Chemists in development laboratories run small reactions that have to be stirred, refluxed and dosed at once while a circulator holds the temperature. Afterwards they run the product off from below, often stopping at the boundary between two layers. They need a half-jacketed three-neck flask with a drain tap at the bottom.

The flask hangs by its middle neck in a padded stand clamp that opens to 40 mm. Users must see the contents and the layers. Contents include water, ethanol, acetone, toluene and hydrochloric acid. Bath liquid must never reach the product. Users already grease their ground joints and accept the same at the tap. The tap must stay as set, must not fall out when the flask is handled, and must come apart for cleaning without tools. The flask is sterilised in an autoclave at 121 °C.

This is a middle-priced catalogue item. Cost matters, but less than tightness and chemical resistance.

| Target or limit | Value |
|---|---|
| Yearly volume | 400 |
| Nominal capacity | 500 mL |
| Openings | three, upright, for NS 24/40 ground cones |
| Ware on neighbouring openings | up to 40 mm diameter each |
| Autoclave basket | 320 high × 200 wide × 150 mm deep |
| Empty mass | 500 g at most |
| Contents and bath | −30 to 180 °C, up to 40 K apart |
| Pressure in the flask | full vacuum to atmospheric |
| Pressure in the jacket | up to 0.25 bar |
| Bath hoses | soft, 8 mm bore, pushed on by hand |
| Draining 500 mL of water | 5 min at most |
| Receiver | 12 mm neck, entered by 30 mm |
| Torque to turn the tap | 50 to 200 N·mm |
| Sideways knock on a hose connection or the outlet | 5 N |

# The design

## What loads the flask

Full, the flask weighs about 12 N: 0.45 kg of glass, 0.5 kg of contents and roughly 0.25 kg of bath liquid. That is little for a neck. Three other cases govern:

- **Heat:** 40 K between bath and contents.
- **Pressure:** vacuum inside with 0.25 bar outside, so 1.25 bar squeezes the vessel.
- **Knocks:** 5 N sideways at the end of a thin tube.

I allow 7 MPa of lasting tension in glass.

## Four choices that fix the layout

| Question | Chosen | Alternative | Why it loses |
|---|---|---|---|
| Clear, acid-proof material | borosilicate glass 3.3 | soda-lime glass | With all 40 K across the wall, EαΔT/2(1−ν) is 16 MPa, against 5.2 MPa for borosilicate |
| Closing the jacket | fused to the flask | loose bowl with gaskets | 0.025 N/mm² × π × (55.8² − 14²) pushes the bowl off with 230 N, and hot gaskets can leak |
| Side necks | bent tubes | straight upright tubes | To stand wholly over the sphere they must be within 52.5 − 14 = 38.5 mm of the middle; the ware needs 40 |
| Tap plug | ground glass | PTFE | Warming by 160 K grows 16 mm by 0.3 mm, which moves it 3 mm along a 1:10 taper |

## Sphere and necks

A sphere 105 mm outside with a 2 mm wall holds 4/3 × π × 50.5³ = 539 mL. Under vacuum and jacket pressure its wall carries 0.125 × 52.5 / (2 × 2) = 1.6 MPa of compression.

The side sockets stand 47 mm from the middle one, so two 40 mm bodies clear each other by 7 mm. Below each side socket the neck bends 24° inwards. It meets the sphere about 29° off square, where an upright tube would meet it at over 60°.

## A jacket without a gasket

The flask carries a lip at its equator and a collar round its drain. The jacket is a bowl that butts against both. The drain runs through the jacket in one piece, so no seam lies between bath and product.

The joints are where heat bites, because a hot wall and a cold one meet there. I round the inner corner under the lip to 2 mm and the corner at the drain to 4 mm. At the collar the drain's bore swells from 9 to about 11.5 mm, which keeps the glass there from becoming a thick lump.

The bowl is 127 mm across and leaves 15 mm for liquid under the sphere. Liquid enters low on the left and leaves high on the right. The return sits near the bowl's widest point, where the wall is almost upright and a level port meets it nearly square.

## A tap that holds its setting

The plug has a 1:10 taper, 16 mm in diameter at its 2 mm cross bore. Flow at a mean head of 105 mm is about 0.7 × √(2 × 9.81 × 0.105) m/s × 3.14 mm² = 3.2 mL/s, or about 3 minutes for 500 mL. A 1 mm bore would take four times as long.

The barrel's throats are 3.5 mm. The plug can therefore seat 0.75 mm too deep or too shallow and still open fully, which allows 0.075 mm of error on diameter. A quarter turn puts more than 9 mm of lapped glass between bore and throat.

A conical spring draws the plug into its seat. It presses on the barrel's small end and hooks into a groove in the plug's tail. Compressed from 24 to 11 mm at 0.47 N/mm, it gives 6 N. The taper turns that into 6 / 0.05 = 120 N of contact. With greased friction of 0.11 to 0.15, the torque is 120 × 0.11 × 8 = 106 N·mm, up to 144 N·mm. A nut on a threaded tail would give a different torque each time it was tightened. The hook lifts off by a tab, without tools.

The handle lies in line with the bore, so upright means open. Its upper tip clears the jacket by about 27 mm, enough for fingers.

## Thin tubes that get knocked

The outlet is 9 mm outside with a 6 mm bore. At its weakest section, 5 N × 36 mm / 57 mm³ = 3.2 MPa. The drain just under the jacket sees 5 × 102 / 166 = 3.1 MPa. A hose barb sees 5 × 24 / 85 = 1.4 MPa at its seam.

The barb's ridges are about 8.7 to 10.2 mm across, stretching an 8 mm hose by 9 to 28 %. Its 7.8 mm tip enters freely.

## Making 400 a year

No mould pays at this volume, so the glass is worked from tube and rod on a glass lathe.

| Piece | Count | Material | Process | What it asks of the shape |
|---|---|---|---|---|
| Flask | 1 | borosilicate 3.3 | blown; side necks fused on by hand | even wall, blended seams |
| Socket | 3 | borosilicate 3.3 | tooled, then ground | plain shank between taper and flame |
| Jacket | 1 | borosilicate 3.3 | blown; ports fused on and flared | edges that match lip and collar |
| Hose barb | 2 | borosilicate 3.3 | rolled with profile rollers | rounded ridges |
| Drain tube, outlet tube | 1 each | borosilicate 3.3 | cut, one end thickened | ends that match their seams |
| Barrel | 1 | borosilicate 3.3 | tooled, ground, lapped | taper without a step, square small end |
| Plug | 1 | borosilicate 3.3 | tooled from rod, drilled, ground, lapped | taper longer than the barrel |
| Retaining spring | 1 | stainless 301 | bought | fits a 9 mm tail |

## The tap is lapped before it joins the flask

1. Fuse the ground middle socket to the flask and chuck by it.
2. Slide the jacket up over the drain and fuse it to lip and collar.
3. Fuse on the barbs, then the side sockets in a jig.
4. Separately, fuse both tubes to the barrel; anneal, grind, lap with its plug and leak-test.
5. Fuse this tap to the flask with the plug out. Anneal the whole body.
6. Insert the plug and push the spring over its tail until the hook drops in. Leak-test both spaces.

## Check against the brief

| Target | Verdict |
|---|---|
| 400 a year | met; no moulds needed |
| 500 mL | met; 539 mL sphere, though a full charge stands in the feet of the side necks |
| Three upright NS 24/40 openings | met as drawn; gauge each socket |
| 40 mm ware side by side | met, 7 mm apart |
| Basket | met; 287 × 180 × 127 mm |
| 500 g | met, about 445 g |
| −30 to 180 °C, 40 K apart | to be tested; I estimate 4 MPa in the ring seals at 40 K |
| Vacuum; 0.25 bar in jacket | to be tested; plain walls are lightly loaded |
| 8 mm hose | to be tested; the tip enters freely, and I estimate a 30 N push over the last ridge |
| Drain in 5 min | to be tested; about 3 min estimated |
| Receiver, 12 mm neck, 30 mm deep | met; 9 mm tube, and the open handle's lower tip is 41.5 mm above the outlet's end |
| 50 to 200 N·mm | to be tested; 106 to 144 estimated |
| Clamp opening to 40 mm | met; the middle socket's bead is 33 mm |
| Tap stays set, stays in, comes apart without tools | met; friction holds the balanced handle, the spring's 6 N holds the plug of about 35 g (0.34 N), and its hook lifts off by the tab |
| 5 N knock | not shown; 3.2 MPa in the outer tubes, but at the collar 3.1 from the knock and 4 from heat make 7.1 MPa, over the 7 I allow. Before testing, work out both together there, and thicken the drain's wall if the sum stands |
| Contents visible, bath kept apart | met; clear glass, with no seam between bath and product |
| Water, solvents, hydrochloric acid | met; they touch only borosilicate and grease. The steel spring sits outside; rinse off splashed acid, which pits it |
| Autoclave at 121 °C | to be tested; the plug lies apart, so that it cannot seize |
| Middle price | not costed; the glassblower's hours and the spring's price have to be worked out |

Weak spots I accept:

- About 11 N at the outlet's end would reach 7 MPa, and only about 5 N with 40 K across the collar, so a second hand must steady the glass.
- Solvents wash out the tap's grease, and a trace reaches the product.
- The 2 mm bore suits clear liquids, not slurries.
- About 3 mL stands unstirred in the drain.
- Air about 10 mm high stays at the top of the jacket until the flask is tilted return side up. Some 13 mm of liquid stays below the inlet on emptying.
- A stiff 6 mm probe in a side neck touches the bend about 20 mm above the sphere's middle. Deep probes belong in the middle neck.

design.py (build123d, millimetres) builds the pieces and their assembly, and ends with product, the parts list, where each made piece names the folder of its shop programs. Its other words: bodies: what moves as one, the first standing still; joins: how the copies of a body hold; joints: a tree, each at 0 in the pose drawn; holds_by: the pair that keeps a setting, or hand, or load; flexible: thin and springy; springs: their two ends; order: each copy with the way it comes from, and how far; show: about six seconds of the product at work; stands: false if it is held, hung or bolted down; mounted: what a wall, door or bench holds; comes_out: pulls right out; bends: pressed aside as the other moves; yearly: how many are made in a year; spec: the ratings, loads, sizes and flows of such a product; turn: leaves its place by turning.

FILE: design.py
"""Half-jacketed three-neck flask, 500 mL, with a glass drain stopcock."""
from math import cos, radians, sin, tan

from build123d import *


GLASS = "borosilicate glass 3.3"
TAPER = 0.1  # sockets and stopcock, 1:10 on the diameter
LEAD_IN = 0.6  # at the mouths of the tapers
COCK_Z, FLASK_Z = 65.5, 178  # stopcock axis and middle of the sphere, above the outlet's end

# Socket for a ground cone NS 24/40, on a plain shank that keeps the flame off the taper
JOINT_D, JOINT_L = 24, 40
SOCKET_D, WAIST_D, BEAD_D, BEAD_H = 28.5, 25.5, 33, 5.5
SHANK_L, SHANK_SHOULDER = 10, 4  # down to the seam

# Flask, from the middle of the sphere
SPHERE_R, NECK_D, DRAIN_D = 52.5, 28, 13
WALL, NECK_WALL, TUBE_WALL, OUTLET_WALL = 2, 2.5, 2, 1.5
CENTRE_TOP, CENTRE_FLARE, CENTRE_BLEND = 58.5, 12, 8
RING_D, RING_Z, RING_R = 39, 48, 1.5  # seam round the foot of the centre neck
SIDE_X, SIDE_TOP, SIDE_BLEND = 47, 50.5, 5
ELBOW_R, ELBOW_ANGLE, ELBOW_LEG = 36, 24, 28
DRAIN_BLEND, DRAIN_Z = 9, -78
NECKS = [(0, CENTRE_TOP), (-SIDE_X, SIDE_TOP), (SIDE_X, SIDE_TOP)]

# Jacket, from the middle of the sphere; it is butt-fused to a lip at the equator and to a collar on the drain
BOWL_R, BULGE_R, SHOULDER_ANGLE, SHOULDER_Z = 69.5, 24, 34, 1
LIP_Z, LIP_BLEND, CROTCH_R = -7.5, 10, 2
COLLAR_D, COLLAR_BLEND, FOOT_BLEND = 28, 8, 4
SWELL_D, SWELL_Z, SWELL_L, SWELL_R = 12, -69, 11, 6  # the bore follows the collar, for an even wall
PORTS = [(-1, 62, -51.5, 4), (1, 70, -18.5, 7)]  # side, reach, height and blend of inlet and outlet
PORT_FLARE, PORT_L = 5, 38

# Barb for soft hose of 8 bore
BARB_D, BARB_L, BARB_BORE = 10, 24, 5
RIDGES, RIDGE_PITCH, RIDGE_H, CREST_D, CREST_STEP = 4, 5, 0.5, 10.3, 0.5

# Drain and outlet tubes
FUNNEL_L = 6
OUTLET_D, OUTLET_TOP_D, OUTLET_SWELL_L = 9, 11, 13

# Stopcock, from its cross bore
SEAT_D, CROSS_BORE, THROAT_D = 16, 2, 3.5  # the throats stay over the bore if the plug seats 0.75 off
FILM, BORE_BREAK = 0.01, 0.2  # grease between the lapped faces, and the cross bore's broken edges
BARREL_L, BARREL_BEAD_W = 41, 5
BARREL_ENDS = [(-1, 21, 23.5), (1, 25, 27.5)]  # side, body and bead diameter
STUBS = [(-1, DRAIN_D), (1, OUTLET_TOP_D)]  # side and diameter
STUB_L, STUB_BORE, STUB_BLEND = 14, 6, 2
TAPER_L, SHOULDER_L, STEM_D, HUB_D, HUB_X = 45, 4, 10, 16, 39.5
HANDLE_L, HANDLE_ROOT_D, HANDLE_TIP_D = 48, 12.5, 8
TAIL_D, TAIL_X, TAIL_ROUND = 9, -35.5, 1
GROOVE_X, GROOVE_D, GROOVE_RAMP = -31, 8, 2.5  # steep toward the tail's end, a ramp toward the barrel
GROOVE_ROOT_R, GROOVE_EDGE = 0.4, 0.1

# Conical retaining spring in one wire: its wide end sits on the barrel, its last turn is a hook that lies in the groove on both sides
WIRE, SPRING_D, SPRING_END_D, SPRING_COILS = 0.9, 16.5, 14, 4
SPRING_FREE, SPRING_RATE, HOOK_FREE = 24, 0.47, 7.8  # it draws the plug in with 6 N, and its hook grips with 1.3 N
HOOK_REACH, HOOK_HUG, HOOK_RISE = 10, 15, 1.5  # the hook's bow from the axis, its wrap each way, its height over the coils
TAB_BEND_R, TAB_ANGLE, TAB_L, EYE_ANGLE = 2, 75, 6.5, 270  # the pull tab leans toward the user and ends in an eye
SPRING_PLACE = Location((-BARREL_L / 2, 0, COCK_Z), (0, -90, 205))

DRAIN_L, OUTLET_L = FLASK_Z + DRAIN_Z - COCK_Z - STUB_L, COCK_Z - STUB_L
DRAIN_BORE, OUTLET_BORE = DRAIN_D - 2 * TUBE_WALL, OUTLET_D - 2 * OUTLET_WALL


def corner(sketch, r, z):
    return sketch.vertices().sort_by_distance((r, z, 0))[0]


def half_section(corners):
    """A face from the axis out through corners (r, z) and back; a third number rounds that corner."""
    with BuildSketch() as sketch:
        Polygon((0, corners[0][1]), *[c[:2] for c in corners], (0, corners[-1][1]), align=None)
        for r, z, radius in (c for c in corners if len(c) == 3):
            fillet(corner(sketch, r, z), radius)
    return sketch.sketch


def turned(outside, room=None):
    """A round piece of glass about z, solid or hollow."""
    with BuildPart() as part:
        with BuildSketch(Plane.XZ):
            add(half_section(outside))
            if room:
                add(half_section(room), mode=Mode.SUBTRACT)
        revolve()
    return part.part


def sphere_section(radius):
    with BuildSketch() as section:
        Circle(radius)
        split(bisect_by=Plane.YZ)
    return section.sketch


def bowl_section(inside):
    """The jacket's round bottom and its shoulder: their outside, or all that lies within their wall."""
    slope, rim = tan(radians(SHOULDER_ANGLE)), SPHERE_R - WALL / cos(radians(SHOULDER_ANGLE)) * inside
    with BuildSketch() as section:
        Circle(BOWL_R - WALL * inside)
        add(half_section([(rim + (SHOULDER_Z - DRAIN_Z) * slope, DRAIN_Z), (rim - WALL * slope, SHOULDER_Z + WALL)]), mode=Mode.INTERSECT)
        fillet(section.vertices().sort_by(Axis.X)[-1], BULGE_R - WALL * inside)
    return section.sketch


def jacket_span():
    """What lies under the lip and round the collar."""
    with BuildSketch() as span, Locations((COLLAR_D / 2, LIP_Z)):
        Rectangle(BOWL_R, BOWL_R, align=(Align.MIN, Align.MAX))
    return span.sketch


def sealed_sphere():
    """Section of the sphere and its drain, with the lip and the collar that run out into the jacket's wall."""
    drain = half_section([(DRAIN_D / 2, DRAIN_Z), (DRAIN_D / 2, 0)])
    with BuildSketch() as room:
        add(bowl_section(inside=True))
        add([sphere_section(SPHERE_R), drain], mode=Mode.SUBTRACT)
        for r, z, radius in [(SPHERE_R, 0, CROTCH_R), (DRAIN_D / 2, -SPHERE_R, DRAIN_BLEND), (DRAIN_D / 2, -BOWL_R, FOOT_BLEND)]:
            fillet(corner(room, r, z), radius)
    with BuildSketch() as section:
        add([bowl_section(inside=False), sphere_section(SPHERE_R), drain])
        fillet(corner(section, SPHERE_R, SHOULDER_Z), LIP_BLEND)
        fillet(corner(section, DRAIN_D / 2, -BOWL_R), COLLAR_BLEND)
        add([room.sketch, jacket_span() - sphere_section(SPHERE_R + WALL / 2)], mode=Mode.SUBTRACT)
    return section.sketch


def drained_room():
    """Section of the room in the sphere and its drain."""
    bore = DRAIN_BORE / 2
    with BuildSketch() as section:
        add(sphere_section(SPHERE_R - WALL))
        add(half_section([(bore, DRAIN_Z), (bore, SWELL_Z - SWELL_L / 2, SWELL_R), (SWELL_D / 2, SWELL_Z, SWELL_R),
                          (bore, SWELL_Z + SWELL_L / 2, SWELL_R), (bore, 0)]))
        fillet(corner(section, bore, WALL - SPHERE_R), DRAIN_BLEND + WALL)
    return section.sketch


def bulb(inside):
    """Sphere, centre neck and drain: their outside, or the room in them."""
    neck = NECK_D / 2 - NECK_WALL * inside
    with BuildPart() as part:
        with BuildSketch(Plane.YZ) as section:
            add(drained_room() if inside else sealed_sphere())
            add(half_section([(neck + CENTRE_TOP * tan(radians(CENTRE_FLARE)), 0), (neck, CENTRE_TOP)]))
            fillet(corner(section, neck, RING_Z), CENTRE_BLEND + WALL * inside)
            if not inside:
                with Locations((RING_D / 2, RING_Z)):
                    Circle(RING_R)
                for way in (-1, 1):
                    fillet(corner(section, RING_D / 2 + way * RING_R, RING_Z + RING_R / 2 - way), WALL)
        revolve()
    return part.part


def neck_path(side):
    """Centre line of a side neck, from its socket down into the sphere."""
    with BuildLine(Plane.XZ) as path:
        elbow = JernArc((side * SIDE_X, SIDE_TOP), (0, -1), ELBOW_R, -side * ELBOW_ANGLE)
        PolarLine(elbow @ 1, ELBOW_LEG, direction=elbow % 1)
    return path.wire()


def necked_bulb(inside):
    """The bulb with its side necks, which bend in to meet the sphere."""
    with BuildPart() as part:
        add(bulb(inside))
        for side in (-1, 1):
            with BuildSketch(Plane.XY.offset(SIDE_TOP)), Locations((side * SIDE_X, 0)):
                Circle(NECK_D / 2 - NECK_WALL * inside)
            sweep(path=neck_path(side))
            fillet(part.edges(Select.NEW), SIDE_BLEND + WALL * inside)
    return part.part


def make_flask():
    with BuildPart() as flask:
        add(necked_bulb(inside=False))
        add(necked_bulb(inside=True), mode=Mode.SUBTRACT)
    return flask.part


SOCKET = [(NECK_D / 2, -SHANK_L), (NECK_D / 2, -SHANK_SHOULDER, 5), (WAIST_D / 2, 0, 3), (SOCKET_D / 2, JOINT_L - BEAD_H, 0.6),
          (BEAD_D / 2, JOINT_L - BEAD_H + 1, 2.5), (BEAD_D / 2, JOINT_L, 2.5), (JOINT_D / 2 + LEAD_IN, JOINT_L)]


def socket_r(z):
    """Radius of the socket's taper at z above its small end."""
    return (JOINT_D - TAPER * (JOINT_L - z)) / 2


def ground_bore(radius, end, mouth, stock):
    """A taper along z from its small end up to its mouth, with a lead-in."""
    return [*[(radius(z) - stock, z) for z in (end, mouth - LEAD_IN)], (radius(mouth) + LEAD_IN, mouth)]


def socket_bore(stock=0):
    shank = NECK_D / 2 - NECK_WALL
    return [(shank, -SHANK_L), (shank, -SHANK_SHOULDER, 3), *ground_bore(socket_r, 0, JOINT_L, stock)]


def make_socket():
    return turned(SOCKET, socket_bore())


def bowl(inside):
    """The jacket without its ports: its outside, or the room in it with the hole for the collar."""
    with BuildPart() as part:
        with BuildSketch(Plane.YZ):
            add(bowl_section(inside))
            if inside:
                add(half_section([(COLLAR_D / 2, DRAIN_Z), (COLLAR_D / 2, 0)]))
        revolve()
        split(bisect_by=Plane.XY.offset(LIP_Z), keep=Keep.BOTTOM)
    return part.part


def port(inside):
    """A flared side tube of the jacket, along z, with its mouth at z = 0."""
    mouth = BARB_D / 2 - TUBE_WALL * inside
    return [(mouth + PORT_L * tan(radians(PORT_FLARE)), -PORT_L), (mouth, 0)]


def ported_bowl(inside):
    with BuildPart() as part:
        add(bowl(inside))
        for side, reach, height, blend in PORTS:
            with Locations(Location((side * reach, 0, height), (0, side * 90, 0))):
                add(turned(port(inside)))
            fillet(part.edges(Select.NEW), blend + WALL * inside)
    return part.part


def make_jacket():
    with BuildPart() as jacket:
        add(ported_bowl(inside=False))
        add(ported_bowl(inside=True), mode=Mode.SUBTRACT)
    return jacket.part


def ridge(n):
    """Root and crest of a barb's ridge, counted from the jacket."""
    z, crest = BARB_L - (RIDGES - n) * RIDGE_PITCH, (CREST_D - n * CREST_STEP) / 2
    return [(crest - RIDGE_H, z, 0.4), (crest, z + 0.7, 0.6)]


BARB = [(BARB_D / 2, 0), *[point for n in range(RIDGES) for point in ridge(n)],
        (ridge(RIDGES - 1)[0][0], BARB_L, 0.6), (BARB_BORE / 2, BARB_L)]
BARB_ROOM = [(BARB_D / 2 - TUBE_WALL, 0), (BARB_BORE / 2, BARB_L - RIDGES * RIDGE_PITCH, 5), (BARB_BORE / 2, BARB_L)]


def make_hose_barb():
    return turned(BARB, BARB_ROOM)


DRAIN = [(DRAIN_D / 2, 0), (DRAIN_D / 2, DRAIN_L)]
DRAIN_ROOM = [(STUB_BORE / 2, 0), (DRAIN_BORE / 2, FUNNEL_L, 15), (DRAIN_BORE / 2, DRAIN_L)]


def make_drain_tube():
    return turned(DRAIN, DRAIN_ROOM)


OUTLET = [(OUTLET_BORE / 2, 0), (OUTLET_D / 2, 0, 0.6), (OUTLET_D / 2, OUTLET_L - OUTLET_SWELL_L, 30),
          (OUTLET_TOP_D / 2, OUTLET_L - FUNNEL_L, 30), (OUTLET_TOP_D / 2, OUTLET_L)]
OUTLET_ROOM = [(OUTLET_BORE / 2, 0), (OUTLET_BORE / 2, OUTLET_L - OUTLET_SWELL_L, 30),
               (OUTLET_TOP_D / 2 - WALL, OUTLET_L - FUNNEL_L, 15), (STUB_BORE / 2, OUTLET_L)]


def make_outlet_tube():
    return turned(OUTLET, OUTLET_ROOM)


def seat_r(x):
    """Radius of the stopcock's taper at x from the cross bore."""
    return (SEAT_D + TAPER * x) / 2


def barrel_end(side, body_d, bead_d):
    """One beaded end of the barrel, in rising z."""
    end = side * BARREL_L / 2
    return [(body_d / 2, end - side * (BARREL_BEAD_W + 0.3), 0.8), (bead_d / 2, end - side * (BARREL_BEAD_W - 1.2), 2.4),
            (bead_d / 2, end, 2.4), (seat_r(end), end)][::side]


BARREL = [point for end in BARREL_ENDS for point in barrel_end(*end)]
STUB_ROOM = [(THROAT_D / 2, 0), (THROAT_D / 2, SEAT_D / 2 + TUBE_WALL, 2), (STUB_BORE / 2, STUB_L)]


def barrel_bore(stock=0):
    return ground_bore(seat_r, -BARREL_L / 2, BARREL_L / 2, stock)


def make_barrel():
    with BuildPart() as barrel:
        add(turned(BARREL))
        for side, d in STUBS:
            with Locations(Rotation(0, side * 90, 0)):
                Cylinder(d / 2, STUB_L, align=(Align.CENTER, Align.CENTER, Align.MIN))
                fillet(barrel.edges(Select.NEW), STUB_BLEND)
                add(turned(STUB_ROOM), mode=Mode.SUBTRACT)
        add(turned(barrel_bore()), mode=Mode.SUBTRACT)
    return barrel.part


def plug_r(x):
    return seat_r(x) - FILM


GROOVE = [(TAIL_D / 2, GROOVE_X - WIRE / 2, GROOVE_EDGE), (GROOVE_D / 2, GROOVE_X - WIRE / 2, GROOVE_ROOT_R),
          (GROOVE_D / 2, GROOVE_X + WIRE / 2, 1), (TAIL_D / 2, GROOVE_X + GROOVE_RAMP)]


def plug_spindle(stock=0, groove=GROOVE):
    """Tail, groove, taper, stem and hub."""
    small, large = [(plug_r(x) + stock, x) for x in (-TAPER_L / 2, TAPER_L / 2)]
    with BuildPart() as part:
        add(turned([(TAIL_D / 2, TAIL_X, TAIL_ROUND), *groove, (TAIL_D / 2, -TAPER_L / 2, 1), (*small, 0.5), (*large, 0.5),
                    (STEM_D / 2, TAPER_L / 2 + SHOULDER_L, 4), (STEM_D / 2, HUB_X)]))
        with Locations((0, 0, HUB_X)):
            Sphere(HUB_D / 2, rotation=(0, 0, 90))
        fillet(part.edges(Select.NEW), 2)
    return part.part


HANDLE_ARM = [(HANDLE_ROOT_D / 2, 0), (HANDLE_TIP_D / 2, HANDLE_L / 2, 2.5)]


def make_plug():
    with BuildPart() as plug:
        add(plug_spindle())
        with Locations(*[Location((0, 0, HUB_X), (0, side * 90, 0)) for side in (-1, 1)]):
            add(turned(HANDLE_ARM))
        with Locations(*[Location((side * plug_r(0), 0, 0), (0, side * 90, 0)) for side in (-1, 1)]):
            CounterSinkHole(CROSS_BORE / 2, CROSS_BORE / 2 + BORE_BREAK, SEAT_D, 90)  # in line with the handle
    return plug.part


def spring_runs():
    """The wire from the barrel to the tab's eye, as runs of (radius, angle, rise); a straight is (length, 0, 0)."""
    wide, narrow, hug = (SPRING_D - WIRE) / 2, (SPRING_END_D - WIRE) / 2, (GROOVE_D + WIRE) / 2
    halves = 2 * SPRING_COILS + 1
    rise = (-BARREL_L / 2 - WIRE / 2 - GROOVE_X - HOOK_RISE) / halves
    coils = [(wide + (narrow - wide) * (n + 0.5) / halves, 180, rise) for n in range(halves)]
    bow_x = (HOOK_REACH - WIRE / 2 - hug) / (1 - sin(radians(HOOK_HUG)))
    grip = [(hug, 2 * HOOK_HUG, 0), (bow_x * cos(radians(HOOK_HUG)), 0, 0)]
    bow = (hug - bow_x * sin(radians(HOOK_HUG)), 180 - 2 * HOOK_HUG, 0)
    tab = [(TAB_BEND_R, -TAB_ANGLE, 0), (TAB_L, 0, 0), (TAB_BEND_R, -EYE_ANGLE, 0)]
    return [(wide, 180, 0), *coils, ((narrow + hug) / 2, 180, HOOK_RISE), *grip, bow, *grip[::-1], *tab]


def spring_wire():
    """Centre line, from the barrel's face at z = 0."""
    at, heading, edges = Vector((SPRING_D - WIRE) / 2, 0, WIRE / 2), Vector(0, 1), []
    for size, angle, rise in spring_runs():
        place = Plane(at, x_dir=(heading.Y, -heading.X), z_dir=(0, 0, 1))
        if rise:
            run = Helix(rise * 360 / angle, rise, size, center=(-size, 0, 0))
        else:
            run = JernArc((0, 0), (0, 1), size, angle) if angle else Line((0, 0), (0, size))
        edges.append((place * run).edge())
        at, heading = edges[-1] @ 1, heading.rotate(Axis.Z, angle)
    return Wire(edges)


def make_spring():
    path = spring_wire()
    with BuildPart() as spring:
        with BuildSketch(Plane(path @ 0, z_dir=path % 0)):
            Circle(WIRE / 2)
        sweep(path=path)
    return spring.part


if __name__ == "__main__":
    socket, barb = make_socket(), make_hose_barb()
    cock = Location((0, 0, COCK_Z), (0, 90, 0))
    assembly = Compound(children=[
        Location((0, 0, FLASK_Z)) * make_flask(),  # Flask-1
        *[Location((x, 0, FLASK_Z + z + SHANK_L)) * socket for x, z in NECKS],  # Socket
        Location((0, 0, FLASK_Z)) * make_jacket(),  # Jacket-1
        *[Location((side * reach, 0, FLASK_Z + z), (0, side * 90, 0)) * barb for side, reach, z, _ in PORTS],  # Hose barb
        Location((0, 0, COCK_Z + STUB_L)) * make_drain_tube(),  # Drain tube-1
        cock * make_barrel(),  # Barrel-1
        Location((0, 0, 0)) * make_outlet_tube(),  # Outlet tube-1
        cock * make_plug(),  # Plug-1
        SPRING_PLACE * make_spring(),  # Spring-1
    ])

PLUG_OUT, SPRING_OFF = 58, 13  # travel to take each away for cleaning
CLEAR = {"material": GLASS, "finish": "clear"}
GROUND = {"material": GLASS, "finish": "white frosted glass", "inside": "frosted white"}  # only the taper is ground, and shows through a smooth wall
INLET, RETURN = [[side * (reach + BARB_L - 2), 0, FLASK_Z + z] for side, reach, z, _ in PORTS]
MOUTH = [0, 0, FLASK_Z + CENTRE_TOP + SHANK_L + JOINT_L - 2]
TURN = {"joint": "stopcock.turn", "grip": "Plug-1", "at": [HUB_X, 0, COCK_Z + HANDLE_L / 3], "hold": "Barrel-1",
        "by": [["Plug-1", "Barrel-1"], "Spring-1", "grease"], "source": "worked"}
PLUG = {"joint": "stopcock.slide", "after": {"spring": SPRING_OFF}, "grip": "Plug-1", "at": [HUB_X + HUB_D / 2, 0, COCK_Z], "hold": "Barrel-1",
        "by": [["Plug-1", "Barrel-1"], "grease"], "source": "estimate: the hand sets the force"}
TAB = {"grip": "Spring-1", "at": list((SPRING_PLACE * spring_wire()) @ 0.98), "hold": "Plug-1",
       "by": [["Spring-1", "Plug-1"], "Spring-1"], "source": "worked"}
HOSE = {"mate": "hose of 8 bore", "at": INLET, "hold": "Hose barb-1", "by": ["hose stretched over the ridges"], "source": "worked"}
CONE = {"mate": "NS 24/40 cone", "at": MOUTH, "hold": "Socket-1", "by": ["taper", "grease"], "source": "estimate: the hand sets the force"}

product = {
    "name": "Half-jacketed three-neck flask, 500 mL, with bottom stopcock",
    "yearly": 400,
    "pieces": {
        "Flask": {"folder": "flask", **CLEAR},
        "Socket": {"folder": "socket", **GROUND},
        "Jacket": {"folder": "jacket", **CLEAR},
        "Hose barb": {"folder": "hose_barb", **CLEAR},
        "Drain tube": {"folder": "drain_tube", **CLEAR},
        "Barrel": {"folder": "barrel", **GROUND},
        "Outlet tube": {"folder": "outlet_tube", **CLEAR},
        "Plug": {"folder": "plug", **CLEAR},  # its taper and groove are ground matt
        "Spring": {"bought": f"stopcock retaining spring, conical, for a {TAIL_D} mm tail: wire {WIRE}, free length {SPRING_FREE}, "
                             f"{SPRING_RATE} N/mm, hook {HOOK_FREE} clear",
                   "material": "stainless spring steel 301", "finish": "stainless steel", "grams": 1.5, "flexible": True},
    },
    "bodies": {"flask": ["Flask-1"], "plug": ["Plug-1"], "spring": ["Spring-1"]},
    "joins": [  # butt seams, fused in the flame
        *[[f"Socket-{n}", "Flask-1", "weld"] for n in (1, 2, 3)],
        ["Jacket-1", "Flask-1", "weld"],
        *[[f"Hose barb-{n}", "Jacket-1", "weld"] for n in (1, 2)],
        ["Drain tube-1", "Flask-1", "weld"], ["Barrel-1", "Drain tube-1", "weld"], ["Outlet tube-1", "Barrel-1", "weld"],
    ],
    "joints": [
        # The plug turns without end with its spring on; only to draw it out does the spring come off first
        {"name": "stopcock", "type": "turn-slide", "on": "flask", "moves": "plug", "at": [0, 0, COCK_Z], "axis": [1, 0, 0],
         "range": {"slide": [0, PLUG_OUT], "turn": [-180, 180]}, "comes_out": True, "holds_by": ["Plug-1", "Barrel-1"]},
        # With its hook lifted from the groove, the spring slides off the tail and relaxes in the fingers
        {"name": "spring", "type": "slide", "on": "plug", "moves": "spring", "at": [GROOVE_X, 0, COCK_Z], "axis": [-1, 0, 0],
         "range": [0, SPRING_OFF], "comes_out": True, "holds_by": ["Spring-1", "Plug-1"]},
    ],
    "bends": [["Spring-1", "Plug-1"]],
    "springs": [{"copy": "Spring-1", "from": ["flask", [-BARREL_L / 2, 0, COCK_Z]], "to": ["plug", [GROOVE_X - WIRE / 2, 0, COCK_Z]]}],
    "order": [
        {"put": ["Flask-1"]},
        {"put": ["Socket-1"], "from": [0, 0, 1], "travel": 20},
        {"put": ["Jacket-1"], "from": [0, 0, -1], "travel": 80},
        {"put": ["Hose barb-1"], "from": [-1, 0, 0], "travel": 20},
        {"put": ["Hose barb-2"], "from": [1, 0, 0], "travel": 20},
        {"put": ["Socket-2", "Socket-3"], "from": [0, 0, 1], "travel": 50},
        {"group": "stopcock", "steps": [  # annealed, ground and lapped before it goes on the flask
            {"put": ["Barrel-1"]},
            {"put": ["Drain tube-1"], "from": [0, 0, 1], "travel": 20},
            {"put": ["Outlet tube-1"], "from": [0, 0, -1], "travel": 20}]},
        {"put": ["@stopcock"], "from": [0, 0, -1], "travel": 20},
        {"put": ["Plug-1"], "from": [1, 0, 0], "travel": PLUG_OUT},
        {"put": ["Spring-1"], "from": [-1, 0, 0], "travel": SPRING_FREE},
    ],
    "show": [{"move": {"stopcock.turn": angle}, "seconds": 1.5} for angle in (90, 180, 90, 0)],
    "stands": False,
    "mounted": ["Socket-1"],  # in a stand's padded clamp
    "spec": {
        "size": [180, 127, 287], "grams": 445,
        "mates": [[f"Socket-{n}", "NS 24/40 socket"] for n in (1, 2, 3)],
        "wetted": ["Flask-1", "Socket-1", "Socket-2", "Socket-3", "Jacket-1", "Hose barb-1", "Hose barb-2",
                   "Drain tube-1", "Barrel-1", "Plug-1", "Outlet tube-1"],
        "meets": ["water", "ethanol", "acetone", "toluene", "hydrochloric acid", "autoclave"],
        "range_c": [-40, 200],  # with 50 K at most between jacket and contents
        "bar": 0.3,  # in the jacket; the flask works from vacuum to atmospheric
        "loads": [{"in": "Jacket-1", "bar": 0.3}, {"joint": "stopcock.turn", "newton_metres": 0.2}],
        "flows": [
            {"of": "water", "bar": 0.02, "in": MOUTH, "out": [0, 0, 2], "bore": CROSS_BORE,
             "open": {"stopcock.turn": 0}, "shut": {"stopcock.turn": 90}},
            {"of": "water", "bar": 0.3, "in": INLET, "out": RETURN, "bore": 4},
        ],
        "acts": [
            {"act": "lift", "mate": "stand clamp", "grip": "Socket-1", "at": MOUTH, "by": ["weight"],
             "curve": [[0, 0], [1, 4.3], [100, 4.3]], "source": "worked"},
            {"act": "push plug home", **PLUG, "from": PLUG_OUT, "to": 0, "curve": [[PLUG_OUT, 0], [2, 0.3], [0.5, 2], [0, 5]]},
            {"act": "push spring on until its hook snaps in", **TAB, "joint": "spring", "from": SPRING_OFF, "to": 0,
             "curve": [[SPRING_OFF, 0], [4.7, 4], [4.2, 14], [3.5, 8], [0.5, 9.5], [0, 6]]},
            {"act": "shut stopcock", **TURN, "from": 0, "to": 90, "curve": [[0, 0], [2, 140], [8, 105], [90, 105]]},
            {"act": "hose on barb", **HOSE, "curve": [[0, 0], [4, 10], [5, 8], [9, 16], [10, 13], [14, 23], [15, 19], [19, 30], [20, 26]]},
            {"act": "ground joint", **CONE, "curve": [[0, 0], [38, 0], [39.5, 2], [40, 8]]},
            {"act": "open stopcock", **TURN, "from": 90, "to": 0, "curve": [[90, 0], [88, 140], [82, 105], [0, 105]]},
            {"act": "pull cone", **CONE, "curve": [[0, 0], [0.1, 15], [1, 1], [40, 0]]},
            {"act": "pull hose", **HOSE, "curve": [[0, 0], [1, 40], [5, 30], [10, 20], [15, 10], [20, 0]]},
            {"act": "lift hook by its tab", **TAB, "mate": "tail groove", "curve": [[0, 1.5], [1, 9.5]]},
            {"act": "let spring off by its tab", **TAB, "joint": "spring", "from": 0, "to": SPRING_OFF,
             "curve": [[0, -4.5], [4.5, -2], [5, -4], [SPRING_OFF, 0]]},
            {"act": "draw plug", **PLUG, "at": [HUB_X, 0, COCK_Z], "from": 0, "to": PLUG_OUT, "curve": [[0, 5], [1, 1], [PLUG_OUT, 0]]},
        ],
    },
}
